**Background**

People who make one or two cups of coffee at home, at work or while travelling want to grind beans fresh without a power socket. We need a manual coffee grinder: beans go in at the top, the user turns a crank, and the ground coffee collects inside the same body. The maker presses thin metalware and moulds small parts. It can't fire ceramics, and the tooling budget covers only moulds that open in a straight line.

**Goals**

- Take 30 g of beans (about 75 ml) in one filling, and hold at least 100 ml of ground coffee.
- Let the user set the grinding gap from 0.2 mm (moka pot) to 0.9 mm (press pot), in steps of at most 0.05 mm that stay as set.
- Keep the grinding faces from touching within that range, with 20 N on the handle.
- Hard beans need up to 1.8 N·m; the hand should not have to push with more than 20 N.
- Survive 4 N·m when a bean jams.
- The container for the ground coffee pulls off with 5 to 20 N.
- The grinding parts can be cleaned without tools.
- Scratches from a travel bag should not show on the body.

**Constraints**

- Held in one hand: at most 65 mm across and, with the crank off, 170 mm tall.
- At most 300 g.
- Washed by hand in warm water; food contact to Regulation (EC) 1935/2004.
- 40,000 a year, at a factory cost of no more than 14 euros.

# The design

**Beans above, grounds below**

The hand and the travel bag fix the outline, so I stack everything on one vertical axis: hopper, burrs, cup. A side crank with bevel gears would add parts and mass for nothing. I choose conical burrs. Flat ones rely on speed to throw the grounds outward, while a cone feeds by gravity at hand speed.

The cup is 50 mm across and 78 mm high. Below the hopper's spigot it holds π/4 × 48.9² × 65.6 = 123 ml, or about 120 ml with the setting dial hanging in it. The hopper flares from 50 to 57 mm and leaves about 90 ml for beans. A straight 50 mm body would lose roughly 15 ml of that and leave nothing over the 75 ml.

Mass sets the sheet. The three shells have about 30,000 mm² of surface, so 0.4 mm stainless 304 weighs 30,000 × 0.4 × 0.0079 = 95 g. Sheet of 0.8 mm would add as much again and break the 300 g limit. All three shells are drawn. The cup needs a blank of about 135 mm for a 50 mm diameter, a ratio of 2.7, hence three draws with two anneals. A hammered pattern, rolled in afterwards, breaks up reflections so that scratches don't stand out. The inside stays plain.

**Burrs without ceramics**

Ceramic is out, and cutting teeth in 80,000 burrs a year doesn't suit the cost. I mould both burrs from stainless 420 powder, sinter them and harden them to 52 HRC. The teeth and flutes must therefore leave a straight-pull mould. The ring is 30 mm across and 18 mm high, with 12 coarse teeth above 36 fine ones. The cone is 27.5 mm across, with five spiral flutes above 30 fine teeth. Even with the burrs in contact the ring stands 2 mm above the cone's lobes, so beans crack against steel and not against plastic.

**Keeping the cone centred**

A bearing under the cone would steady it best, but it would stand in the way of the grounds and of taking the cone out. I hang the cone below two bushes in a hub, with 43.5 mm between their middles. With 20 N on the knob, 33 mm above the upper bush, the lower one carries 20 × 33 / 43.5 = 15 N and the upper 35 N.

Ball bearings would run closer, but the cost aim and the washing water speak for moulded acetal bushes. Reamed to 7.08 mm beforehand, they would close to about 7.04 mm when pressed in and leave 0.09 mm on the 6.95 mm journal. With a 7 mm bore in the cone, that makes 0.17 mm of play at the burr exit, and 0.25 mm with the flexing, so the burrs could touch at the finest grinds. I therefore mould the bushes with a 6.8 mm bore and ream them after pressing to at most 7.00 mm, which leaves 0.05 mm on a journal of at least 6.95 mm. Over the 49 mm between their outer ends, this lets the shaft move 0.05 × 51 / 49 = 0.05 mm at the burr exit. Half that span would give 0.08 mm. The cone's bore, ground to at most 6.98 mm, adds 0.03 × 17 / 11.3 = 0.05 mm. This costs an operation and closer tolerances.

One PP moulding, the frame, forms hub, ribs, funnel and burr pocket. Its mould opens straight along the axis. A metal bearing bridge with a separate funnel would mean more parts to make and join. Four ribs brace the hub nearly to its top. The frame's stiff rim centres it in the flare. Above the rim, a lip 0.7 mm thick is moulded 0.3 mm a side too large, so the steel springs it in and keeps crumbs out; the strain is 0.3 / 27 = 1.1%, which suits PP. The hopper's floor is only a narrow rim with four tongues, so water drains. Four bought ST2.9 × 9.5 screws pass through the tongues into the frame. The tongues also trap the ring's four lugs. In a jam each lug carries 4000 / 16 / 4 = 62 N on about 2 × 5 mm, or 6 MPa in the PP.

**Setting the gap from below**

With the cup off, the user turns an acetal dial on the shaft's M5 thread. A bought high nut is moulded into it, so the thread that is unscrewed for every wash is steel. Eight notches on a 0.8 mm pitch move the cone 0.1 mm a click. The cone's slope near the exit is 0.34, so the gap changes by 0.034 mm. Four notches would give 0.068 mm, which is too coarse.

Between dial and cone sits a driver of glass-filled nylon. A 5 mm square on the shaft turns it, and its hexagon turns the cone. Four bumps under it drop into the dial's notches, and since dial and driver both turn with the shaft, grinding doesn't turn one against the other. A spring of 0.9 mm wire holds the stack down. Its rate is 70,000 × 0.9⁴ / (8 × 10.8³ × 4) = 1.14 N/mm, which gives 12.8 N with the burrs in contact and 9.3 N with the cone 3.05 mm lower.

**Crank and closures**

At 1.8 N·m a 20 N hand needs a radius of at least 90 mm. I take 107 mm, which asks for 16.8 N. The arm is 2.3 mm strip with a 6 mm hexagon hole, and it lifts off the shaft for packing. At 4 N·m the pressure peaks near 4000 / (6 × ½ × 1.65 × 2.3 × 1.1) = 320 MPa if all six flats share. Annealed 304 would yield there, so the strip is quarter-hard. The shaft's hexagon bears the same pressure, so the shaft is turned from cold-drawn 304 with a yield point above it. The beech knob spins on a riveted pin and doesn't rub the fingers.

Cup and lid push on over three pips each. Threads in 0.4 mm sheet would cost more tooling and catch grounds.

**Putting it together**

The bushes are pressed into the frame and reamed in one pass. Then the ring burr is pressed in, the frame is pressed into the hopper from above, and the four screws are driven from below. The shaft drops in from the top until its collar rests on the upper bush. Washer, spring, cone with driver, and dial follow from below, then cup and lid. The crank, riveted up with its knob beforehand, goes on last.

**Check against the brief**

- Beans: met, about 90 ml. Grounds: met, about 120 ml below the spigot against 100 ml.
- Gap range of 0.2 to 0.9 mm: met as a setting. The finest click that seats leaves 0.09 mm, and lowering the cone 3.05 mm opens 1.03 mm. Steps: met in size, 0.034 mm against 0.05 mm; whether they stay as set is to be tested.
- Faces not touching at 20 N: to be tested. Play in bushes and cone plus an estimated 0.06 to 0.08 mm of flexing comes to 0.05 + 0.05 + 0.08 = 0.18 mm, which leaves only 0.02 mm at the finest gap of 0.2 mm. Plastic bushes and an overhung cone cause this, and it stays open: before release, the ring's offset from the bushes' axis must be added to the sum. If it takes up the 0.02 mm, the ring must be pressed in first and the bushes reamed true to it. Both fits must be tested for running free when wet, and the burrs for staying clear, since the flexing is a guess, the sum leaves out how far the moulded frame sets the ring off the bushes' axis, and the bushes' bores may open a little as the PP round them relaxes. In the three finest clicks, which lie below the range, the burrs can still touch.
- Hand force: met, 16.8 N.
- Jam at 4 N·m: to be tested. The close points are the crank's hexagon, in arm and shaft alike, the shaft's square and the driver's square hole. The shaft's hexagon bears the same 320 MPa as the arm's, hence its cold-drawn bar.
- Cup pull: to be tested. I estimate 19 N on each pip, so 7 to 17 N at a friction of 0.12 to 0.3. A grip 0.05 mm off the drawn 0.15 mm shifts this by a third, past either limit, so the pips must be coined to a closer size.
- Cleaning: met in part. Dial, driver and cone come off by hand; the ring stays in and is brushed. The buyer must be asked whether that will do; if not, the ring needs a fastening that opens by hand.
- Scratches: to be tested in use.
- Size: met, 57 mm across against 65 mm, and 149.6 mm to the shaft's tip against 170 mm.
- Mass: met. I specify 252 g; the pieces add up to an estimated 263 g, to be weighed.
- Washing and food contact: to be tested. The 420 burrs must be dried after washing.
- Cost: not costed; quotes for 40,000 a year must be added up against the 14 euros. The single frame, acetal bushes, push-on shells and moulded burrs serve it.

Some other weak spots are unsolved. The cup's friction resists only about 0.3 N·m, so the user must hold the hopper, and the instructions must say so. The closures aren't watertight, which the brief doesn't ask. The dial has no coarse stop, since it must unscrew; the instructions must give the coarsest setting in clicks. Pressing the frame in may take from 200 N to 1 kN over the scatter of sizes, so the fit needs closer tolerances, and the lip's grip falls as the PP relaxes, so its oversize must be checked on aged frames. A loose bush may drop out when the shaft is drawn; its seat needs a tighter press.

Two tests hold up the release:
- The burrs must stay clear at 0.2 mm with 20 N on the knob, also in grinders that have stood for some weeks, since the finest grind depends on the close bores of bushes and cone.
- A shaft made from the cold-drawn bar must pass the jam test.

design.py (build123d, millimetres) builds the pieces and their assembly, and ends with product, the parts list, where each made piece names the folder of its shop programs. Its other words: bodies: what moves as one, the first standing still; joins: how the copies of a body hold; joints: a tree, each at 0 in the pose drawn; after: joints that move first; holds_by: the pair that keeps a setting, or hand, or load; loose: taken away before the rest moves; lifted: off the floor for this move; flexible: thin and springy; stops: copies that meet at the end of a range; followers: pushed along until they touch; springs: their two ends; order: each copy with the way it comes from, and how far; show: about six seconds of the product at work; set: formed after fitting; comes_out: pulls right out; yearly: how many are made in a year; spec: the ratings, loads, sizes and flows of such a product.

FILE: design.py
"""Hand coffee grinder: hammered stainless shells, conical burrs, click dial, lift-off crank."""
from math import acos, atan2, cos, degrees, radians, sin, sqrt, tan

from build123d import *


# Shells
sheet = 0.4
ridge, dimple = 0.15, 0.25  # the hammering raises ridges over the sheet and sinks dimples under them
top_ridge, top_dimple = 0.1, 0.15  # the lid's top is coined more lightly
wall = sheet + ridge
cup_hollow, hopper_hollow, lid_hollow, top_hollow = 18, 21, 24, 26  # radius of a dimple's hollow
dimples_round, first_row, row_pitch = 34, 2, 4
lid_dimples_round, lid_rows, top_pitch = 32, (3, 7.8, 12.6), 5.5
cup_r, cup_h, cup_corner, rim_band = 25, 78, 3, 2.5  # the hammering fades out into a plain band at the rim
lid_r, lid_h, lid_corner = 28.5, 13, 2
dish_r, lip_foot_r, lip_r, lip_h, lip_blend, lid_hole = 200, 7.5, 7.2, 1.5, 0.6, 13.6  # the top is dished toward a lip round the hole
flank_h, flank_turn = 50, 0.7  # the flare turns from hollow to full at this share of its height
spigot_h, neck_h, shell_gap, lid_shoulder = 12, 8, 0.15, 0.3  # the spigot is so long that the cup can't be tilted off it
spigot_r, neck_r = cup_r - wall - shell_gap, lid_r - wall - shell_gap
floor_corner, floor_hole, tongue_r, tongue_w = 1.4, 43.5, 15.5, 8  # the floor is open but for a tongue at each screw, so the frame drains
pips, pip_r, pip_grip, pip_z = 3, 6, 0.15, 4  # embossed in spigot and neck, they spring the rims of cup and lid out of round

exit_r, exit_groove, finish_h = 13.75, 0.15, 2.5  # the burrs meet here, after a band of shallow teeth that lie nearly parallel
ring_d, ring_h, ring_waist = 30, 18, 7  # the ring stands higher than the cone's lobes, so beans crack on steel
lug_r, lug_w, lug_h = 17, 3, 5  # the ring is fixed: pressed into the frame, with its lugs in slots that the floor's tongues close
cone_h, cone_teeth_h, cone_top_r = 16, 8, 9.7
guide_d, guide_h = 9.5, 8  # a sleeve on the cone lengthens its bore and centres the spring
tooth_face, tooth_land = 0.3, 0.1  # shares of a tooth's pitch: its steep face, and the land on crest and root
# Teeth: count, then (height, inner radius, outer radius, twist) at each level
ring_fine = 36, (0, exit_r, exit_r + exit_groove, 0), (finish_h, 13, 13.35, 2.5), (ring_waist, 12, 12.7, 6)
ring_coarse = 12, (ring_waist, 11.9, 12.6, 2), (ring_h, 12.5, 13.8, 0)
cone_fine = 30, (0, exit_r - exit_groove, exit_r, 0), (finish_h, 12.65, 12.9, -3), (cone_teeth_h, 10.4, 11.1, -9)
cone_flutes = 5, (0, 14.5, 20, 0), (10, 8, 13.5, -17), (cone_h, 5.7, 10, -23)

# Setting
thread_d, pitch = 5, 0.8  # ISO metric M5
clicks, click_r, bumps, bump_r, bump_h = 8, 7, 4, 4, 0.2  # low bumps with flanks of 18 degrees
clicks_finer, turns_off = 10.5, 12  # from the medium grind as drawn, to burr contact and off the thread
drop = clicks_finer * pitch / clicks + bump_h  # the cone hangs so far under its fine stop
driver_d, driver_flange, driver_sunk, driver_af, driver_corner, driver_h = 19, 3.5, 2, 12, 1.5, 11.5
driver_top = driver_sunk + driver_h - driver_flange  # over the cone's base
socket_top = driver_top + 0.3
dial_d, dial_disc, dial_h, dial_boss, wings, wing_t = 22, 2.5, 11.5, 12.5, 4, 2
dial_hole, dial_relief_d, dial_relief, nut_seat = 5.5, 7.5, 3.5, 5  # the relief clears the shaft's square
nut_af, nut_h = 8, 5.1  # ISO 4033 M5 high nut
spring_d, spring_wire, spring_coils, spring_l, spring_free = 11.7, 0.9, 4, 11, 21

# Shaft and bearings
bore_d, play, slip, press = 7, 0.05, 0.05, 0.1  # play: of the shaft in its reamed and shaved holes
shaft_d, lead_in = bore_d - play, 0.4
key_play, over_travel = 0.2, 1  # of moulded keys; spare lift past the nominal burr contact
arm_hole_af = 6  # shaved to a close slip fit on the shaft's tip
collar_d, collar_h, tip_af, tip_d, tip_h, tip_chamfer = 12, 1.5, arm_hole_af - play, 6.8, 6.5, 0.4
square_af, square_corner, square_l, square_lead, square_nose, thread_l = 5, 0.2, 15, 1, 5.4, 12.5
hub_d, bush_flange, bush_proud, edge_r = 13, 1.5, 0.9, 0.5
bush_d, bush_l, hub_waist, land = 9.5, 4, 8.7, 3  # the land of each moulded seat has no draft; collar and spring hold the bushes home
bush_bore = bore_d  # moulded at 6.8 and reamed after pressing, since pressing the bush in closes it by 0.04
cone_bore = bore_d - 0.02  # ground closer still, so the burrs stay clear at the finest grind
washer_t, rivet_hole, spring_washer_hole = 0.5, 4.2, 7.2

# Frame
draft, root_r, frame_wall, frame_gap = 0.6, 0.6, 1.6, 0.2
sleeve_lift, funnel_h, sleeve_h, rim_wall = 1.5, 26, 40, 1.3  # the sleeve's rim centres the frame in the hopper's flare
seal_t, seal_h, seal_grip = 0.7, 5, 0.3  # a thin lip on the rim seals; it is drawn as moulded, and the flare springs it in by seal_grip a side
seal_tip = 1  # the lip runs on upright past its crest, so the mould's parting line stands clear of the steel
ribs, rib_t, rib_top_r, rib_top, arch_r, arch_h = 4, 1.6, 10, 70, 14.5, 25  # they brace the hub to its top, and arch over the burrs
screws, screw_circle, boss_w, pilot_d, pilot_depth = 4, 20, 5.6, 2.35, 20
screw_d, screw_l, screw_head_d, screw_head_h, screw_hole = 2.9, 9.5, 5.5, 2.4, 3.1  # ISO 7049 ST2.9

# Crank
crank_r, arm_t, arm_end_r, arm_rise = 107, 2.3, 8, 10
bend_x, bend_angle, bend_up_r, bend_back_r = 14.5, 29, 3, 55
arm_widths = [(-arm_end_r, 11), (48, 20), (crank_r, 12.5)]  # place along the arm, width
arm_blend_r = 250
knob_d, foot_d, foot_h, recess_d, recess_edge = 28, 14, 1, 12, 1
throat_curve, belly_curve, crown_curve = 10, 24, 10  # radii of the pear shape, from the foot up
swell_angle = degrees(acos(1 - (knob_d - foot_d) / 2 / (throat_curve + belly_curve)))
knob_h = foot_h + (throat_curve + belly_curve) * sin(radians(swell_angle)) + crown_curve
recess_depth, knob_bore, knob_float = 12, 6.5, 0.6
pin_d, pin_head_d, pin_head_h, pin_head_edge, tail_d, rivet_d, rivet_h = 6, 10, 2, 0.8, 4, 6, 1.2
pin_l = knob_h - recess_depth + knob_float

# Heights above the table
hopper_z = cup_h - spigot_h
frame_z = hopper_z + sheet
lid_z = cup_h + flank_h
cone_z = frame_z - drop
dial_z = cone_z + driver_sunk - driver_flange
spring_z = cone_z + cone_h
hub_z = spring_z + spring_l + washer_t + bush_flange
dish_centre = lid_h + sqrt(dish_r**2 - (lid_r - lid_corner) ** 2)
collar_z = lid_z + dish_centre - dish_r + lip_h + bush_proud
arm_z = collar_z + collar_h
knob_z = arm_z + arm_rise + arm_t + washer_t
hub_low, hub_high = hub_z - frame_z, collar_z - bush_flange - frame_z
journal_l = collar_z - frame_z - driver_top - over_travel
shaft_l = journal_l + square_l + thread_l
thread_end = thread_l - shaft_l - 1.5 * pitch
screw_angle = 180 / screws  # screws, tongues and lugs lie between the ribs
screw_places = [Rot(0, 0, screw_angle + k * 360 / screws) * Pos(screw_circle, 0) for k in range(screws)]

UP = (Align.CENTER, Align.CENTER, Align.MIN)
DOWN = (Align.CENTER, Align.CENTER, Align.MAX)
MITRE = tan(radians(45 / 2))  # of a sheet's inner corner at a step
lean = tan(radians(draft))
hub_foot_r = hub_d / 2 + lean * (hub_high - hub_low)
throat_r = (ring_d - press) / 2 - lean * ring_h


def hammered(section, rows, count, hollow):
    """A shell of this half section, with a ring of dimples at each row (radius, height, lean); every other ring is staggered."""
    step, across = 360 / count, 1 / (1 / hollow - 1 / rows[0][0])  # as deep across as along, so dimples meet in hexagons
    with BuildPart() as punch:
        with Locations((across - dimple, 0)):
            Torus(across - hollow, hollow)
        Box(1, 7, 7, mode=Mode.INTERSECT)
    with BuildPart() as stave:
        revolve(Plane.XZ * section, Axis.Z, step)
        with Locations([Rot(0, 0, (k + n % 2 / 2 - 0.25) * step) * Pos(r, 0, z) * Rot(0, tilt, 0) for n, (r, z, tilt) in enumerate(rows) for k in (0, 1)]):
            add(punch.part, mode=Mode.SUBTRACT)
    skin = [f for f in stave.faces() if f.geom_type != GeomType.PLANE or abs(f.normal_at().Z) > 0.5]
    return Solid(Shell([Rot(0, 0, k * step) * f for k in range(count) for f in skin]))


def cup_form(inset):
    """Half section of the cup's room, so far inside the ridges."""
    r, floor = cup_r - inset, max(inset - ridge, 0)
    with BuildSketch() as form:
        with BuildLine():
            FilletPolyline((0, floor), (r, floor), (r, cup_h), radius=cup_corner - floor)
            Polyline((r, cup_h), (0, cup_h), (0, floor))
        make_face()
    return form.sketch


def make_cup():
    rows = [(cup_r, z, 0) for z in range(first_row, cup_h, row_pitch)]
    plain = Polygon((cup_r, cup_h - 2 * rim_band), (cup_r, cup_h), (cup_r - ridge, cup_h), (cup_r - ridge, cup_h - rim_band), align=None)
    return hammered(cup_form(0) - cup_form(wall) - plain, rows, dimples_round, cup_hollow)


def flank(inset):
    """The hopper's flare, from the cup's shoulder to the lid's."""
    mitre = MITRE * max(inset - ridge, 0)
    low, high = Vector(cup_r - inset, spigot_h + wall + mitre), Vector(lid_r - inset, spigot_h + flank_h - lid_shoulder - mitre)
    with BuildLine() as line:
        hollow = TangentArc(low, low + (high - low) * flank_turn, tangent=(0, 1))
        TangentArc(hollow @ 1, high, tangent=hollow % 1)
    return line.wire()


def hopper_form(inset, neck=neck_r):
    """Half section of the hopper's room, so far inside the ridges."""
    t, flare, shoulder = max(inset - ridge, 0), flank(inset), spigot_h + flank_h
    step = (spigot_r - t, spigot_h - shell_gap + MITRE * t)
    with BuildSketch() as form:
        with BuildLine():
            FilletPolyline((0, t), (spigot_r - t, t), step, radius=floor_corner - t)
            Line(step, flare @ 0)
            add(flare)
            Polyline(flare @ 1, (neck - t, shoulder + shell_gap * lid_shoulder / wall - MITRE * t), (neck - t, shoulder + neck_h), (0, shoulder + neck_h), (0, t))
        make_face()
    return form.sketch


def pip(inset):
    """The dome of a pip, so far under the outside of spigot or neck."""
    with BuildPart() as dome:
        with Locations((shell_gap + pip_grip - pip_r, 0)):
            Sphere(pip_r - inset, rotation=(0, 0, 180))
        with Locations((-inset - 0.8 * sheet, 0)):
            Box(pip_r, 2 * pip_r, 2 * pip_r, align=(Align.MIN, Align.CENTER, Align.CENTER), mode=Mode.INTERSECT)
    return dome.part


def floor_opening():
    with BuildSketch() as opening:
        Circle(floor_hole / 2)
        with Locations(screw_places):
            RectangleRounded(2 * (screw_circle - tongue_r), tongue_w, 2, mode=Mode.SUBTRACT)
        fillet([v for v in opening.vertices() if Vector(v).length > screw_circle], 1)
    return opening.sketch


def make_hopper():
    flare = flank(0)
    count = round(flare.length / row_pitch)
    spots = [(n + 0.5) / count for n in range(count)]
    rows = [((flare @ u).X, (flare @ u).Y, degrees(atan2((flare % u).X, (flare % u).Y))) for u in spots]
    outside, inside, opening = pip(0), pip(sheet), floor_opening()
    shell = hammered(hopper_form(0) - hopper_form(wall), rows, dimples_round, hopper_hollow)
    with BuildPart() as hopper:
        add(shell)
        for r, z in (spigot_r, pip_z), (neck_r, spigot_h + flank_h + pip_z):
            with Locations((0, 0, z)), PolarLocations(r, pips, 180 / pips):
                add(outside)
                add(inside, mode=Mode.SUBTRACT)
        with BuildSketch():
            add(opening)
            with Locations(screw_places):
                Circle(screw_hole / 2)
        extrude(amount=sheet, mode=Mode.SUBTRACT)
    return hopper.part


def on_dish(r, inset=0):
    return Vector(r, dish_centre - sqrt((dish_r + max(inset - ridge + top_ridge, 0)) ** 2 - r**2))


def lid_form(inset):
    """Half section of the lid's room, so far inside the ridges; edge and lip have none."""
    r, plain = lid_r - inset, max(inset, ridge)
    mitre = 0.8 * (plain - ridge)
    foot, crest = on_dish(lip_foot_r - mitre - 0.6 * (plain - inset), inset), on_dish(lip_r - mitre, plain) + (0, lip_h)
    with BuildSketch() as form:
        with BuildLine():
            RadiusArc(on_dish(r, inset), foot, (foot - (0, dish_centre)).length)
            Polyline(foot, crest, (0, crest.Y), (0, 0), (r, 0), on_dish(r, inset))
        make_face()
        fillet(form.vertices().sort_by_distance(foot)[0], lip_blend + inset - ridge)
        fillet(form.vertices().sort_by(Axis.Y)[-1], lid_corner - plain + 2 * (plain - inset))
    return form.sketch


def coined(shell):
    """The shell with a honeycomb of dimples in its dished top."""
    with BuildPart() as punch:
        with Locations((0, 0, top_hollow - top_dimple)):
            Sphere(top_hollow, rotation=(90, 0, 0))
        Cylinder(top_pitch / sqrt(3), 1, mode=Mode.INTERSECT)
    with BuildPart() as top:
        add(shell)
        for third in range(3):  # the dimples of one third don't touch each other
            grid = [Vector(i + j / 2, j * sqrt(3) / 2) * top_pitch for i in range(-6, 7) for j in range(-6, 7) if (i - j) % 3 == third]
            spots = [p + (0, 0, on_dish(p.length).Y) for p in grid if lip_foot_r + top_pitch / 2 < p.length < lid_r]
            with Locations([Plane(p, z_dir=Vector(0, 0, dish_centre) - p) for p in spots]):
                add(punch.part, mode=Mode.SUBTRACT)
    return top.part


def make_lid():
    shell = coined(hammered(lid_form(0) - lid_form(wall), [(lid_r, z, 0) for z in lid_rows], lid_dimples_round, lid_hollow))
    with BuildPart() as lid:
        add(shell)
        Cylinder(lid_hole / 2, lid_h, align=UP, mode=Mode.SUBTRACT)
    return lid.part


def on_flare(z, inset):
    """The point so far inside the hopper's flare, at this height over its floor."""
    return Vector(flank(wall).position_at(z + sheet - spigot_h - wall, position_mode=PositionMode.LENGTH).X - inset, z)


def make_frame():
    seat, pocket = spigot_r - sheet - frame_gap, throat_r + lean * ring_h
    rim, brim, heel = on_flare(sleeve_h, -press / 2), on_flare(funnel_h, frame_gap + rim_wall), on_flare(sleeve_h - 1.5, rim_wall)
    crest = on_flare(sleeve_h + seal_h, -seal_grip)
    tip, inward = crest + (lean * seal_tip, seal_tip), Vector(-seal_t, 0)
    slope = (funnel_h - ring_h) / (brim.X - throat_r)
    with BuildPart() as frame:
        with BuildSketch(Plane.XZ):  # sleeve with its sealing lip, funnel and burr pocket
            with BuildLine():
                ThreePointArc((seat, spigot_h), on_flare(funnel_h, frame_gap), rim)
                Polyline(rim, crest, tip, tip + inward, crest + inward, rim + inward, heel, brim,
                         (throat_r, ring_h), (pocket, 0), (seat - lean * spigot_h, 0), (seat, spigot_h))
            make_face()
        revolve()
        with BuildPart(mode=Mode.SUBTRACT):  # cored groove under the funnel, less the screw bosses
            inner, outer, taper = pocket + frame_wall, seat - frame_wall, lean * funnel_h
            roof = [(r, ring_h + slope * (r - throat_r) - frame_wall * sqrt(1 + slope**2)) for r in (outer - taper, inner + taper)]
            with BuildSketch(Plane.XZ) as groove:
                Polygon((inner, 0), (cup_r, 0), (cup_r, sleeve_lift), (outer, sleeve_lift), *roof, align=None)
                fillet(groove.vertices().sort_by(Axis.Y)[-2:], root_r)
            revolve()
            with BuildSketch(), PolarLocations(screw_circle + boss_w / 2, screws, screw_angle):
                RectangleRounded(2 * boss_w, boss_w, root_r, align=(Align.MAX, Align.CENTER))
            extrude(amount=funnel_h, taper=-draft, mode=Mode.SUBTRACT)
        with Locations(screw_places):
            Cone(pilot_d / 2, pilot_d / 2 - lean * pilot_depth, pilot_depth, align=UP, mode=Mode.SUBTRACT)
        with BuildSketch(Plane.XY.offset(lug_h)), PolarLocations(lug_r - lug_w / 2, screws, screw_angle):  # slots for the ring's lugs
            Rectangle(lug_w + key_play, lug_w + key_play)
        extrude(amount=-lug_h, taper=-draft, mode=Mode.SUBTRACT)
        with BuildPart():  # ribs, rooted in funnel, sleeve and hub
            root = hub_d / 2 - root_r
            with BuildSketch(Plane.XZ):
                Polygon((throat_r, ring_h), (throat_r + 1, ring_h), brim + (root_r, 0), heel + (root_r, 0), rim + inward, (rib_top_r, rib_top),
                        (root, rib_top), (root, hub_low), (hub_foot_r, hub_low), (arch_r, arch_h), align=None)
            revolve()
            with BuildSketch(Plane.XY.offset(rib_top)), PolarLocations((lid_r + bush_d / 2) / 2, ribs):
                Rectangle(lid_r - bush_d / 2, rib_t)
            extrude(amount=-rib_top, taper=-draft, mode=Mode.INTERSECT)
        with BuildSketch(Plane.XZ):  # hub, with a bush seat at each end
            Polygon((hub_foot_r, hub_low), (hub_d / 2, hub_high), (bush_d / 2, hub_high), (bush_d / 2, hub_high - land),
                    (hub_waist / 2, (hub_low + hub_high) / 2), (bush_d / 2, hub_low + land), (bush_d / 2, hub_low), align=None)
        revolve()
    return frame.part


def make_bush():
    seat, bore = (bush_d + press) / 2, bush_bore / 2
    with BuildPart() as bush:
        with BuildSketch(Plane.XZ) as section:
            Polygon((bore, -bush_l), (seat - lead_in, -bush_l), (seat, -land), (seat, 0), (hub_d / 2, 0), (hub_d / 2, bush_flange), (bore, bush_flange), align=None)
            fillet(section.vertices().group_by(Axis.X)[-1].sort_by(Axis.Y)[-1], edge_r)
            chamfer(section.vertices().group_by(Axis.X)[0].sort_by(Axis.Y)[-1], lead_in)
        revolve()
    return bush.part


def toothed(count, *levels):
    """Saw teeth round the axis, steep on one side; each crest and groove runs unbroken from level to level."""
    step = 360 / count
    with BuildPart() as tooth:
        for z, inner, outer, twist in levels:
            corners = (inner, 0), (outer, tooth_face), (outer, tooth_face + tooth_land), (inner, 1 - tooth_land), (inner, 1)
            with BuildSketch(Plane.XY.offset(z)):
                Polygon((0, 0), *[Vector(r, 0).rotate(Axis.Z, twist + share * step) for r, share in corners], align=None)
        loft(ruled=True)
    skin = [f for f in tooth.faces() if all(Vector(e.center().X, e.center().Y).length > 1 for e in f.edges())]  # all but the sides, which meet on the axis
    return Solid(Shell([Rot(0, 0, k * step) * f for k in range(count) for f in skin])).clean()


def make_ring_burr():
    fine, coarse = toothed(*ring_fine), toothed(*ring_coarse)
    with BuildPart() as ring:
        Cone(ring_d / 2, ring_d / 2 - lean * ring_h, ring_h, align=UP)
        with BuildSketch(), PolarLocations(lug_r - lug_w / 2, screws, screw_angle):
            RectangleRounded(lug_w, lug_w, 0.3)
        extrude(amount=lug_h, taper=draft)
        add([fine, coarse], mode=Mode.SUBTRACT)
    return ring.part


def drive_key(af, height):
    """The drafted hexagon by which the driver turns the cone."""
    with BuildPart() as key:
        for z in (0, height):
            with BuildSketch(Plane.XY.offset(z)) as hexagon:
                RegularPolygon(af / 2 - lean * z, 6, major_radius=False)
                fillet(hexagon.vertices(), driver_corner + (af - driver_af) / 2 - lean * z)
        loft(ruled=True)
    return key.part


def make_cone_burr():
    fine, flutes, socket = toothed(*cone_fine), toothed(*cone_flutes), drive_key(driver_af, socket_top - driver_sunk)
    with BuildPart() as cone:
        add(fine, rotation=(0, 0, -(tooth_face + tooth_land) * 360 / cone_fine[0]))
        with Locations((0, 0, cone_teeth_h)):
            Cone(cone_fine[-1][1] - 0.1, cone_top_r, cone_h - cone_teeth_h, align=UP)
        add(flutes, mode=Mode.INTERSECT)
        with Locations((0, 0, cone_h)):
            Cone(guide_d / 2, guide_d / 2 - lean * guide_h, guide_h, align=UP)
        with BuildPart(mode=Mode.SUBTRACT) as recess:
            Cylinder(driver_d / 2 + edge_r, driver_sunk, align=UP)
            fillet(recess.edges().sort_by(Axis.Z)[-1], edge_r)
        with Locations((0, 0, driver_sunk)):
            add(socket, mode=Mode.SUBTRACT)
        with Locations((0, 0, cone_h + guide_h)):
            CounterSinkHole(cone_bore / 2, cone_bore / 2 + lead_in, counter_sink_angle=90)
    return cone.part


def make_driver():
    key = drive_key(driver_af - key_play, driver_h - driver_flange)
    with BuildPart() as driver:
        Cylinder(driver_d / 2, driver_flange, align=UP)
        with Locations((0, 0, driver_flange)):
            add(key)
        with BuildPart():  # click bumps
            with Locations((0, 0, bump_r - bump_h)), PolarLocations(click_r, bumps):
                Sphere(bump_r)
            split(bisect_by=Plane.XY, keep=Keep.BOTTOM)
        with BuildSketch(Plane.XY.offset(driver_h / 2)):
            RectangleRounded(square_af + key_play, square_af + key_play, square_corner)
        extrude(amount=driver_h / 2, both=True, taper=-draft, mode=Mode.SUBTRACT)
    return driver.part


def make_dial():
    with BuildPart() as dial:
        Cylinder(dial_d / 2, dial_disc, align=DOWN)
        with BuildSketch(Plane.XY.offset(-dial_disc)) as grip:
            Circle(dial_boss / 2)
            with PolarLocations(0, wings // 2, angular_range=180):
                SlotOverall(dial_d - 2, wing_t)
            fillet([v for v in grip.vertices() if Vector(v).length < dial_boss / 2 + 0.1], 1)
        extrude(amount=dial_disc - dial_h, taper=draft)
        fillet(dial.faces().filter_by(Plane.XY).sort_by(Axis.Z)[1].inner_wires()[0].edges(), root_r)
        with BuildSketch(Plane.XY.offset(-nut_seat)):  # the room of the nut, which is moulded in
            RegularPolygon(nut_af / 2, 6, major_radius=False)
        extrude(amount=-nut_h, mode=Mode.SUBTRACT)
        CounterBoreHole(dial_hole / 2, dial_relief_d / 2, dial_relief)
        with Locations((0, 0, bump_r - bump_h - slip)), PolarLocations(click_r, clicks):
            Sphere(bump_r, mode=Mode.SUBTRACT)
    return dial.part


def make_shaft():
    with BuildPart() as shaft:
        Cylinder(collar_d / 2, collar_h, align=UP)
        fillet(shaft.edges().filter_by(GeomType.CIRCLE), edge_r)
        with BuildPart():  # hexagon tip with round corners
            Cylinder(tip_d / 2, collar_h + tip_h, align=UP)
            chamfer(edges().sort_by(Axis.Z)[-1], tip_chamfer)
            with BuildSketch():
                RegularPolygon(tip_af / 2, 6, major_radius=False)
            extrude(amount=collar_h + tip_h, mode=Mode.INTERSECT)
        Cylinder(shaft_d / 2, journal_l, align=DOWN)
        with BuildPart():  # square, with a cone that leads it into bushes, cone and driver
            Cylinder(shaft_d / 2, journal_l + square_l, align=DOWN)
            chamfer(edges().sort_by(Axis.Z)[0], square_lead, (shaft_d - square_nose) / 2)
            with BuildSketch():
                RectangleRounded(square_af, square_af, square_corner)
            extrude(amount=-shaft_l, mode=Mode.INTERSECT)
        Cylinder(thread_d / 2, shaft_l, align=DOWN)
        chamfer(shaft.edges().sort_by(Axis.Z)[0], 0.5)
    return shaft.part

def arm_plan():
    """The arm's leaf-shaped outline, seen from above."""
    with BuildSketch() as plan:
        Polygon(*[(x, -w / 2) for x, w in arm_widths], *[(x, w / 2) for x, w in reversed(arm_widths)], align=None)
        fillet(plan.vertices().group_by(Axis.X)[1], arm_blend_r)
        with BuildSketch(mode=Mode.INTERSECT):
            Circle(arm_end_r)
            Rectangle(crank_r, 4 * arm_end_r, align=(Align.MIN, Align.CENTER))
        with Locations((crank_r, 0)):
            Circle(arm_end_r)
        fillet(plan.vertices().filter_by_position(Axis.X, crank_r - arm_end_r, crank_r), arm_end_r)
        fillet(plan.vertices().filter_by_position(Axis.X, 1 - arm_end_r, -1), arm_t / 2)
    return plan.sketch


def arm_line():
    """The middle of the arm's thickness, seen from the side."""
    up, back, angle = bend_up_r + arm_t / 2, bend_back_r + arm_t / 2, radians(bend_angle)
    with BuildLine() as line:
        hub = Line((-arm_end_r - 1, arm_t / 2), (bend_x, arm_t / 2))
        first = JernArc(hub @ 1, hub % 1, up, bend_angle)
        ramp = PolarLine(first @ 1, (arm_rise - (up + back) * (1 - cos(angle))) / sin(angle), bend_angle)
        second = JernArc(ramp @ 1, ramp % 1, back, -bend_angle)
        Line(second @ 1, (crank_r + arm_end_r + 1, arm_rise + arm_t / 2))
    return line.wire()

def make_crank_arm():
    plan, line = arm_plan(), arm_line()
    with BuildPart() as arm:
        with BuildSketch(Plane.XZ):
            add(line.offset_2d(arm_t / 2))
            make_face()
        extrude(amount=2 * arm_end_r, both=True)
        with BuildSketch():
            add(plan)
            RegularPolygon(arm_hole_af / 2, 6, major_radius=False, rotation=30, mode=Mode.SUBTRACT)
            with Locations((crank_r, 0)):
                Circle(rivet_hole / 2, mode=Mode.SUBTRACT)
        extrude(amount=arm_rise + arm_t, mode=Mode.INTERSECT)
    return arm.part


def knob_section():
    with BuildSketch() as section:
        with BuildLine():
            foot = Line((foot_d / 2, 0), (foot_d / 2, foot_h))
            throat = JernArc(foot @ 1, foot % 1, throat_curve, -swell_angle)
            belly = JernArc(throat @ 1, throat % 1, belly_curve, swell_angle)
            crown = JernArc(belly @ 1, belly % 1, crown_curve, 90)
            Polyline(crown @ 1, (knob_bore / 2, knob_h), (knob_bore / 2, 0), foot @ 0)
        make_face()
        with Locations((0, knob_h)):
            Rectangle(recess_d, 2 * recess_depth, mode=Mode.SUBTRACT)
        fillet(section.vertices().sort_by(Axis.Y)[-1], recess_edge)
    return section.sketch


def make_knob():
    with BuildPart() as knob:
        with BuildSketch(Plane.XZ):
            add(knob_section())
        revolve()
    return knob.part


def make_knob_pin():
    grip = washer_t + arm_t
    with BuildPart() as pin:
        with Locations((0, 0, pin_l)):
            Cylinder(pin_head_d / 2, pin_head_h, align=UP)
        fillet(pin.edges().sort_by(Axis.Z)[-1], pin_head_edge)
        Cylinder(pin_d / 2, pin_l, align=UP)
        Cylinder(tail_d / 2, grip, align=DOWN)
        with Locations((0, 0, -grip)):
            Cylinder(rivet_d / 2, rivet_h, align=DOWN)
        fillet(pin.edges().sort_by(Axis.Z)[0], 1)
    return pin.part


def tube(outside, bore, height):
    with BuildPart() as part:
        Cylinder(outside / 2, height, align=UP)
        Hole(bore / 2)
    return part.part


def make_knob_washer():
    return tube(foot_d, rivet_hole, washer_t)


def make_spring_washer():
    return tube(hub_d, spring_washer_hole, washer_t)


def make_spring():
    return tube(spring_d, spring_d - 2 * spring_wire, spring_l)


def make_nut():
    with BuildPart() as nut:
        with BuildSketch():
            RegularPolygon(nut_af / 2, 6, major_radius=False)
            Circle(thread_d / 2, mode=Mode.SUBTRACT)
        extrude(amount=nut_h)
    return nut.part


def make_screw():
    with BuildPart() as screw:
        Cylinder(screw_head_d / 2, screw_head_h, align=UP)
        fillet(screw.edges().sort_by(Axis.Z)[-1], 1)
        Cylinder(screw_d / 2, screw_l, align=DOWN)
        chamfer(screw.edges().sort_by(Axis.Z)[0], 1.1)
    return screw.part


if __name__ == "__main__":
    bush, screw, flip = make_bush(), make_screw(), Rot(180, 0, 0)
    assembly = Compound(children=[
        Location((0, 0, hopper_z)) * make_hopper(),  # Hopper-1
        Location((0, 0, 0)) * make_cup(),  # Cup-1
        Location((0, 0, lid_z)) * make_lid(),  # Lid-1
        Location((0, 0, frame_z)) * make_frame(),  # Frame-1
        Location((0, 0, collar_z - bush_flange)) * bush,  # Bush-1
        Location((0, 0, hub_z)) * flip * bush,  # Bush-2
        Location((0, 0, frame_z)) * make_ring_burr(),  # Ring burr-1
        *[Location((0, 0, hopper_z)) * place * flip * screw for place in screw_places],  # Screw
        Location((0, 0, collar_z), (0, 0, 90)) * make_shaft(),  # Shaft-1
        Location((0, 0, spring_z + spring_l)) * make_spring_washer(),  # Spring washer-1
        Location((0, 0, spring_z)) * make_spring(),  # Spring-1
        Location((0, 0, cone_z)) * make_cone_burr(),  # Cone burr-1
        Location((0, 0, dial_z)) * make_driver(),  # Driver-1
        Location((0, 0, dial_z)) * make_dial(),  # Dial-1
        Location((0, 0, dial_z - nut_seat - nut_h)) * make_nut(),  # Nut-1
        Location((0, 0, arm_z)) * make_crank_arm(),  # Crank arm-1
        Location((crank_r, 0, knob_z - washer_t)) * make_knob_washer(),  # Knob washer-1
        Location((crank_r, 0, knob_z)) * make_knob(),  # Knob-1
        Location((crank_r, 0, knob_z)) * make_knob_pin(),  # Knob pin-1
    ])

below, above, crank_lift, shell_lift, cone_lift = [0, 0, -1], [0, 0, 1], 35, 25, 40
screw_copies = [f"Screw-{k + 1}" for k in range(screws)]
steel = {"material": "stainless steel 304", "finish": "stainless steel"}
product = {
    "name": "Hand coffee grinder",
    "yearly": 40000,
    "pieces": {
        "Hopper": {"folder": "hopper", **steel},
        "Cup": {"folder": "cup", **steel, "flexible": True},  # its thin rim springs over the spigot's pips
        "Lid": {"folder": "lid", **steel, "flexible": True},  # its thin skirt springs over the neck's pips
        "Frame": {"folder": "frame", "material": "PP", "finish": "black plastic"},
        "Bush": {"folder": "bush", "material": "acetal (POM)", "finish": "black plastic"},
        "Ring burr": {"folder": "ring_burr", "material": "stainless steel 420", "finish": "stainless steel"},
        "Cone burr": {"folder": "cone_burr", "material": "stainless steel 420", "finish": "stainless steel"},
        "Driver": {"folder": "driver", "material": "PA6-GF30", "finish": "white plastic"},
        "Dial": {"folder": "dial", "material": "acetal (POM)", "finish": "black plastic"},
        "Shaft": {"folder": "shaft", **steel, "threads": [{"male": True, "d": thread_d, "pitch": pitch, "from": [0, 0, -shaft_l], "to": [0, 0, thread_end]}]},  # cold-drawn 304 bar
        "Spring": {"folder": "spring", **steel},
        "Spring washer": {"folder": "spring_washer", **steel},
        "Crank arm": {"folder": "crank_arm", **steel},  # quarter-hard 304 strip
        "Knob washer": {"folder": "knob_washer", **steel},
        "Knob pin": {"folder": "knob_pin", **steel, "set": True},
        "Knob": {"folder": "knob", "material": "beech", "finish": "beech"},
        "Nut": {"bought": "high hexagon nut ISO 4033 M5, A2", **steel,
                "threads": [{"male": False, "d": thread_d, "pitch": pitch, "from": [0, 0, 0], "to": [0, 0, nut_h]}]},
        "Screw": {"bought": "TAPPING 2.9x9.5", **steel},
    },
    "bodies": {
        "body": ["Hopper-1", "Frame-1", "Bush-1", "Bush-2", "Ring burr-1", *screw_copies],
        "cup": ["Cup-1"],
        "lid": ["Lid-1"],
        "shaft": ["Shaft-1", "Spring washer-1"],  # the washer is free on the shaft, and the spring carries it round
        "cone": ["Cone burr-1", "Driver-1"],  # keyed, and held together by spring and dial; they part for washing
        "dial": ["Dial-1", "Nut-1"],
        "crank": ["Crank arm-1", "Knob washer-1", "Knob pin-1"],
        "knob": ["Knob-1"],
    },
    "joins": [["Bush-1", "Frame-1", "press"], ["Bush-2", "Frame-1", "press"], ["Ring burr-1", "Frame-1", "press"], ["Frame-1", "Hopper-1", "press"],
              ["Dial-1", "Nut-1", "overmould"], ["Knob pin-1", "Crank arm-1", "stake"]],
    "joints": [
        {"name": "grind", "type": "hinge", "on": "body", "moves": "shaft", "at": [0, 0, collar_z], "axis": below},
        {"name": "crank off", "type": "slide", "on": "shaft", "moves": "crank", "at": [0, 0, arm_z], "axis": above, "range": [0, crank_lift], "loose": True},
        {"name": "knob", "type": "hinge", "on": "crank", "moves": "knob", "at": [crank_r, 0, knob_z], "axis": above},
        {"name": "dial", "type": "screw", "on": "shaft", "moves": "dial", "at": [0, 0, dial_z], "axis": above, "pitch": pitch,
         "range": [-360 * turns_off, 360 * clicks_finer / clicks], "comes_out": True, "holds_by": ["Driver-1", "Dial-1"]},
        {"name": "gap", "type": "slide", "on": "shaft", "moves": "cone", "at": [0, 0, cone_z], "axis": above, "range": [-cone_lift, drop], "comes_out": True},
        {"name": "lid off", "type": "slide", "on": "body", "moves": "lid", "at": [0, 0, lid_z], "axis": above, "range": [0, shell_lift], "loose": True,
         "after": {"crank off": crank_lift}, "holds_by": ["Lid-1", "Hopper-1"]},  # it can also be twisted against the pips' friction
        {"name": "cup off", "type": "slide", "on": "body", "moves": "cup", "at": [0, 0, cup_h], "axis": below, "range": [0, shell_lift], "comes_out": True,
         "lifted": True, "holds_by": ["Cup-1", "Hopper-1"]},  # it can also be twisted against the pips' friction
    ],
    "followers": [{"joint": "gap", "between": ["Driver-1", "Dial-1"], "toward": -1}],
    "stops": [{"joint": "gap", "at": drop, "between": ["Cone burr-1", "Ring burr-1"]}],
    "springs": [{"copy": "Spring-1", "from": ["cone", [0, 0, spring_z]], "to": ["shaft", [0, 0, spring_z + spring_l]]}],
    "order": [
        {"put": ["Hopper-1"]},
        {"group": "mill", "steps": [{"put": ["Frame-1"]}, {"put": ["Bush-1"], "from": above, "travel": 15},
                                    {"put": ["Bush-2"], "from": below, "travel": 45}, {"put": ["Ring burr-1"], "from": below, "travel": 25}]},
        {"put": ["@mill"], "from": above, "travel": 80},
        {"put": screw_copies, "from": below, "travel": 15},
        {"put": ["Shaft-1"], "from": above, "travel": 95},
        {"put": ["Spring washer-1"], "from": below, "travel": 50},
        {"put": ["Spring-1"], "from": below, "travel": 50},
        {"group": "cone", "steps": [{"put": ["Cone burr-1"]}, {"put": ["Driver-1"], "from": below, "travel": 15}]},
        {"put": ["@cone"], "from": below, "travel": 45},
        {"group": "dial", "steps": [{"put": ["Nut-1"]}, {"put": ["Dial-1"], "from": above, "travel": 15}]},  # moulded round the nut
        {"put": ["@dial"], "from": below, "travel": 20},
        {"put": ["Cup-1"], "from": below, "travel": 30},
        {"put": ["Lid-1"], "from": above, "travel": 30},
        {"group": "crank", "steps": [{"put": ["Crank arm-1"]}, {"put": ["Knob washer-1"], "from": above, "travel": 10},
                                     {"put": ["Knob-1"], "from": above, "travel": 10}, {"put": ["Knob pin-1"], "from": above, "travel": 45}]},
        {"put": ["@crank"], "from": above, "travel": 20},
    ],
    "show": [{"move": {"grind": 1080, "knob": 1080}, "seconds": 4, "steady": True},
             {"move": {"crank off": crank_lift}, "seconds": 0.5}, {"move": {"lid off": shell_lift}, "seconds": 0.6},
             {"move": {"lid off": 0}, "seconds": 0.6}, {"move": {"crank off": 0}, "seconds": 0.5}],
    "spec": {"size": [lid_r + crank_r + knob_d / 2, 2 * lid_r, None], "grams": 252,
             "loads": [{"joint": "grind", "newton_metres": 4}, {"on": "Knob-1", "newtons": 20, "way": [0, -1, 0]}]},
}
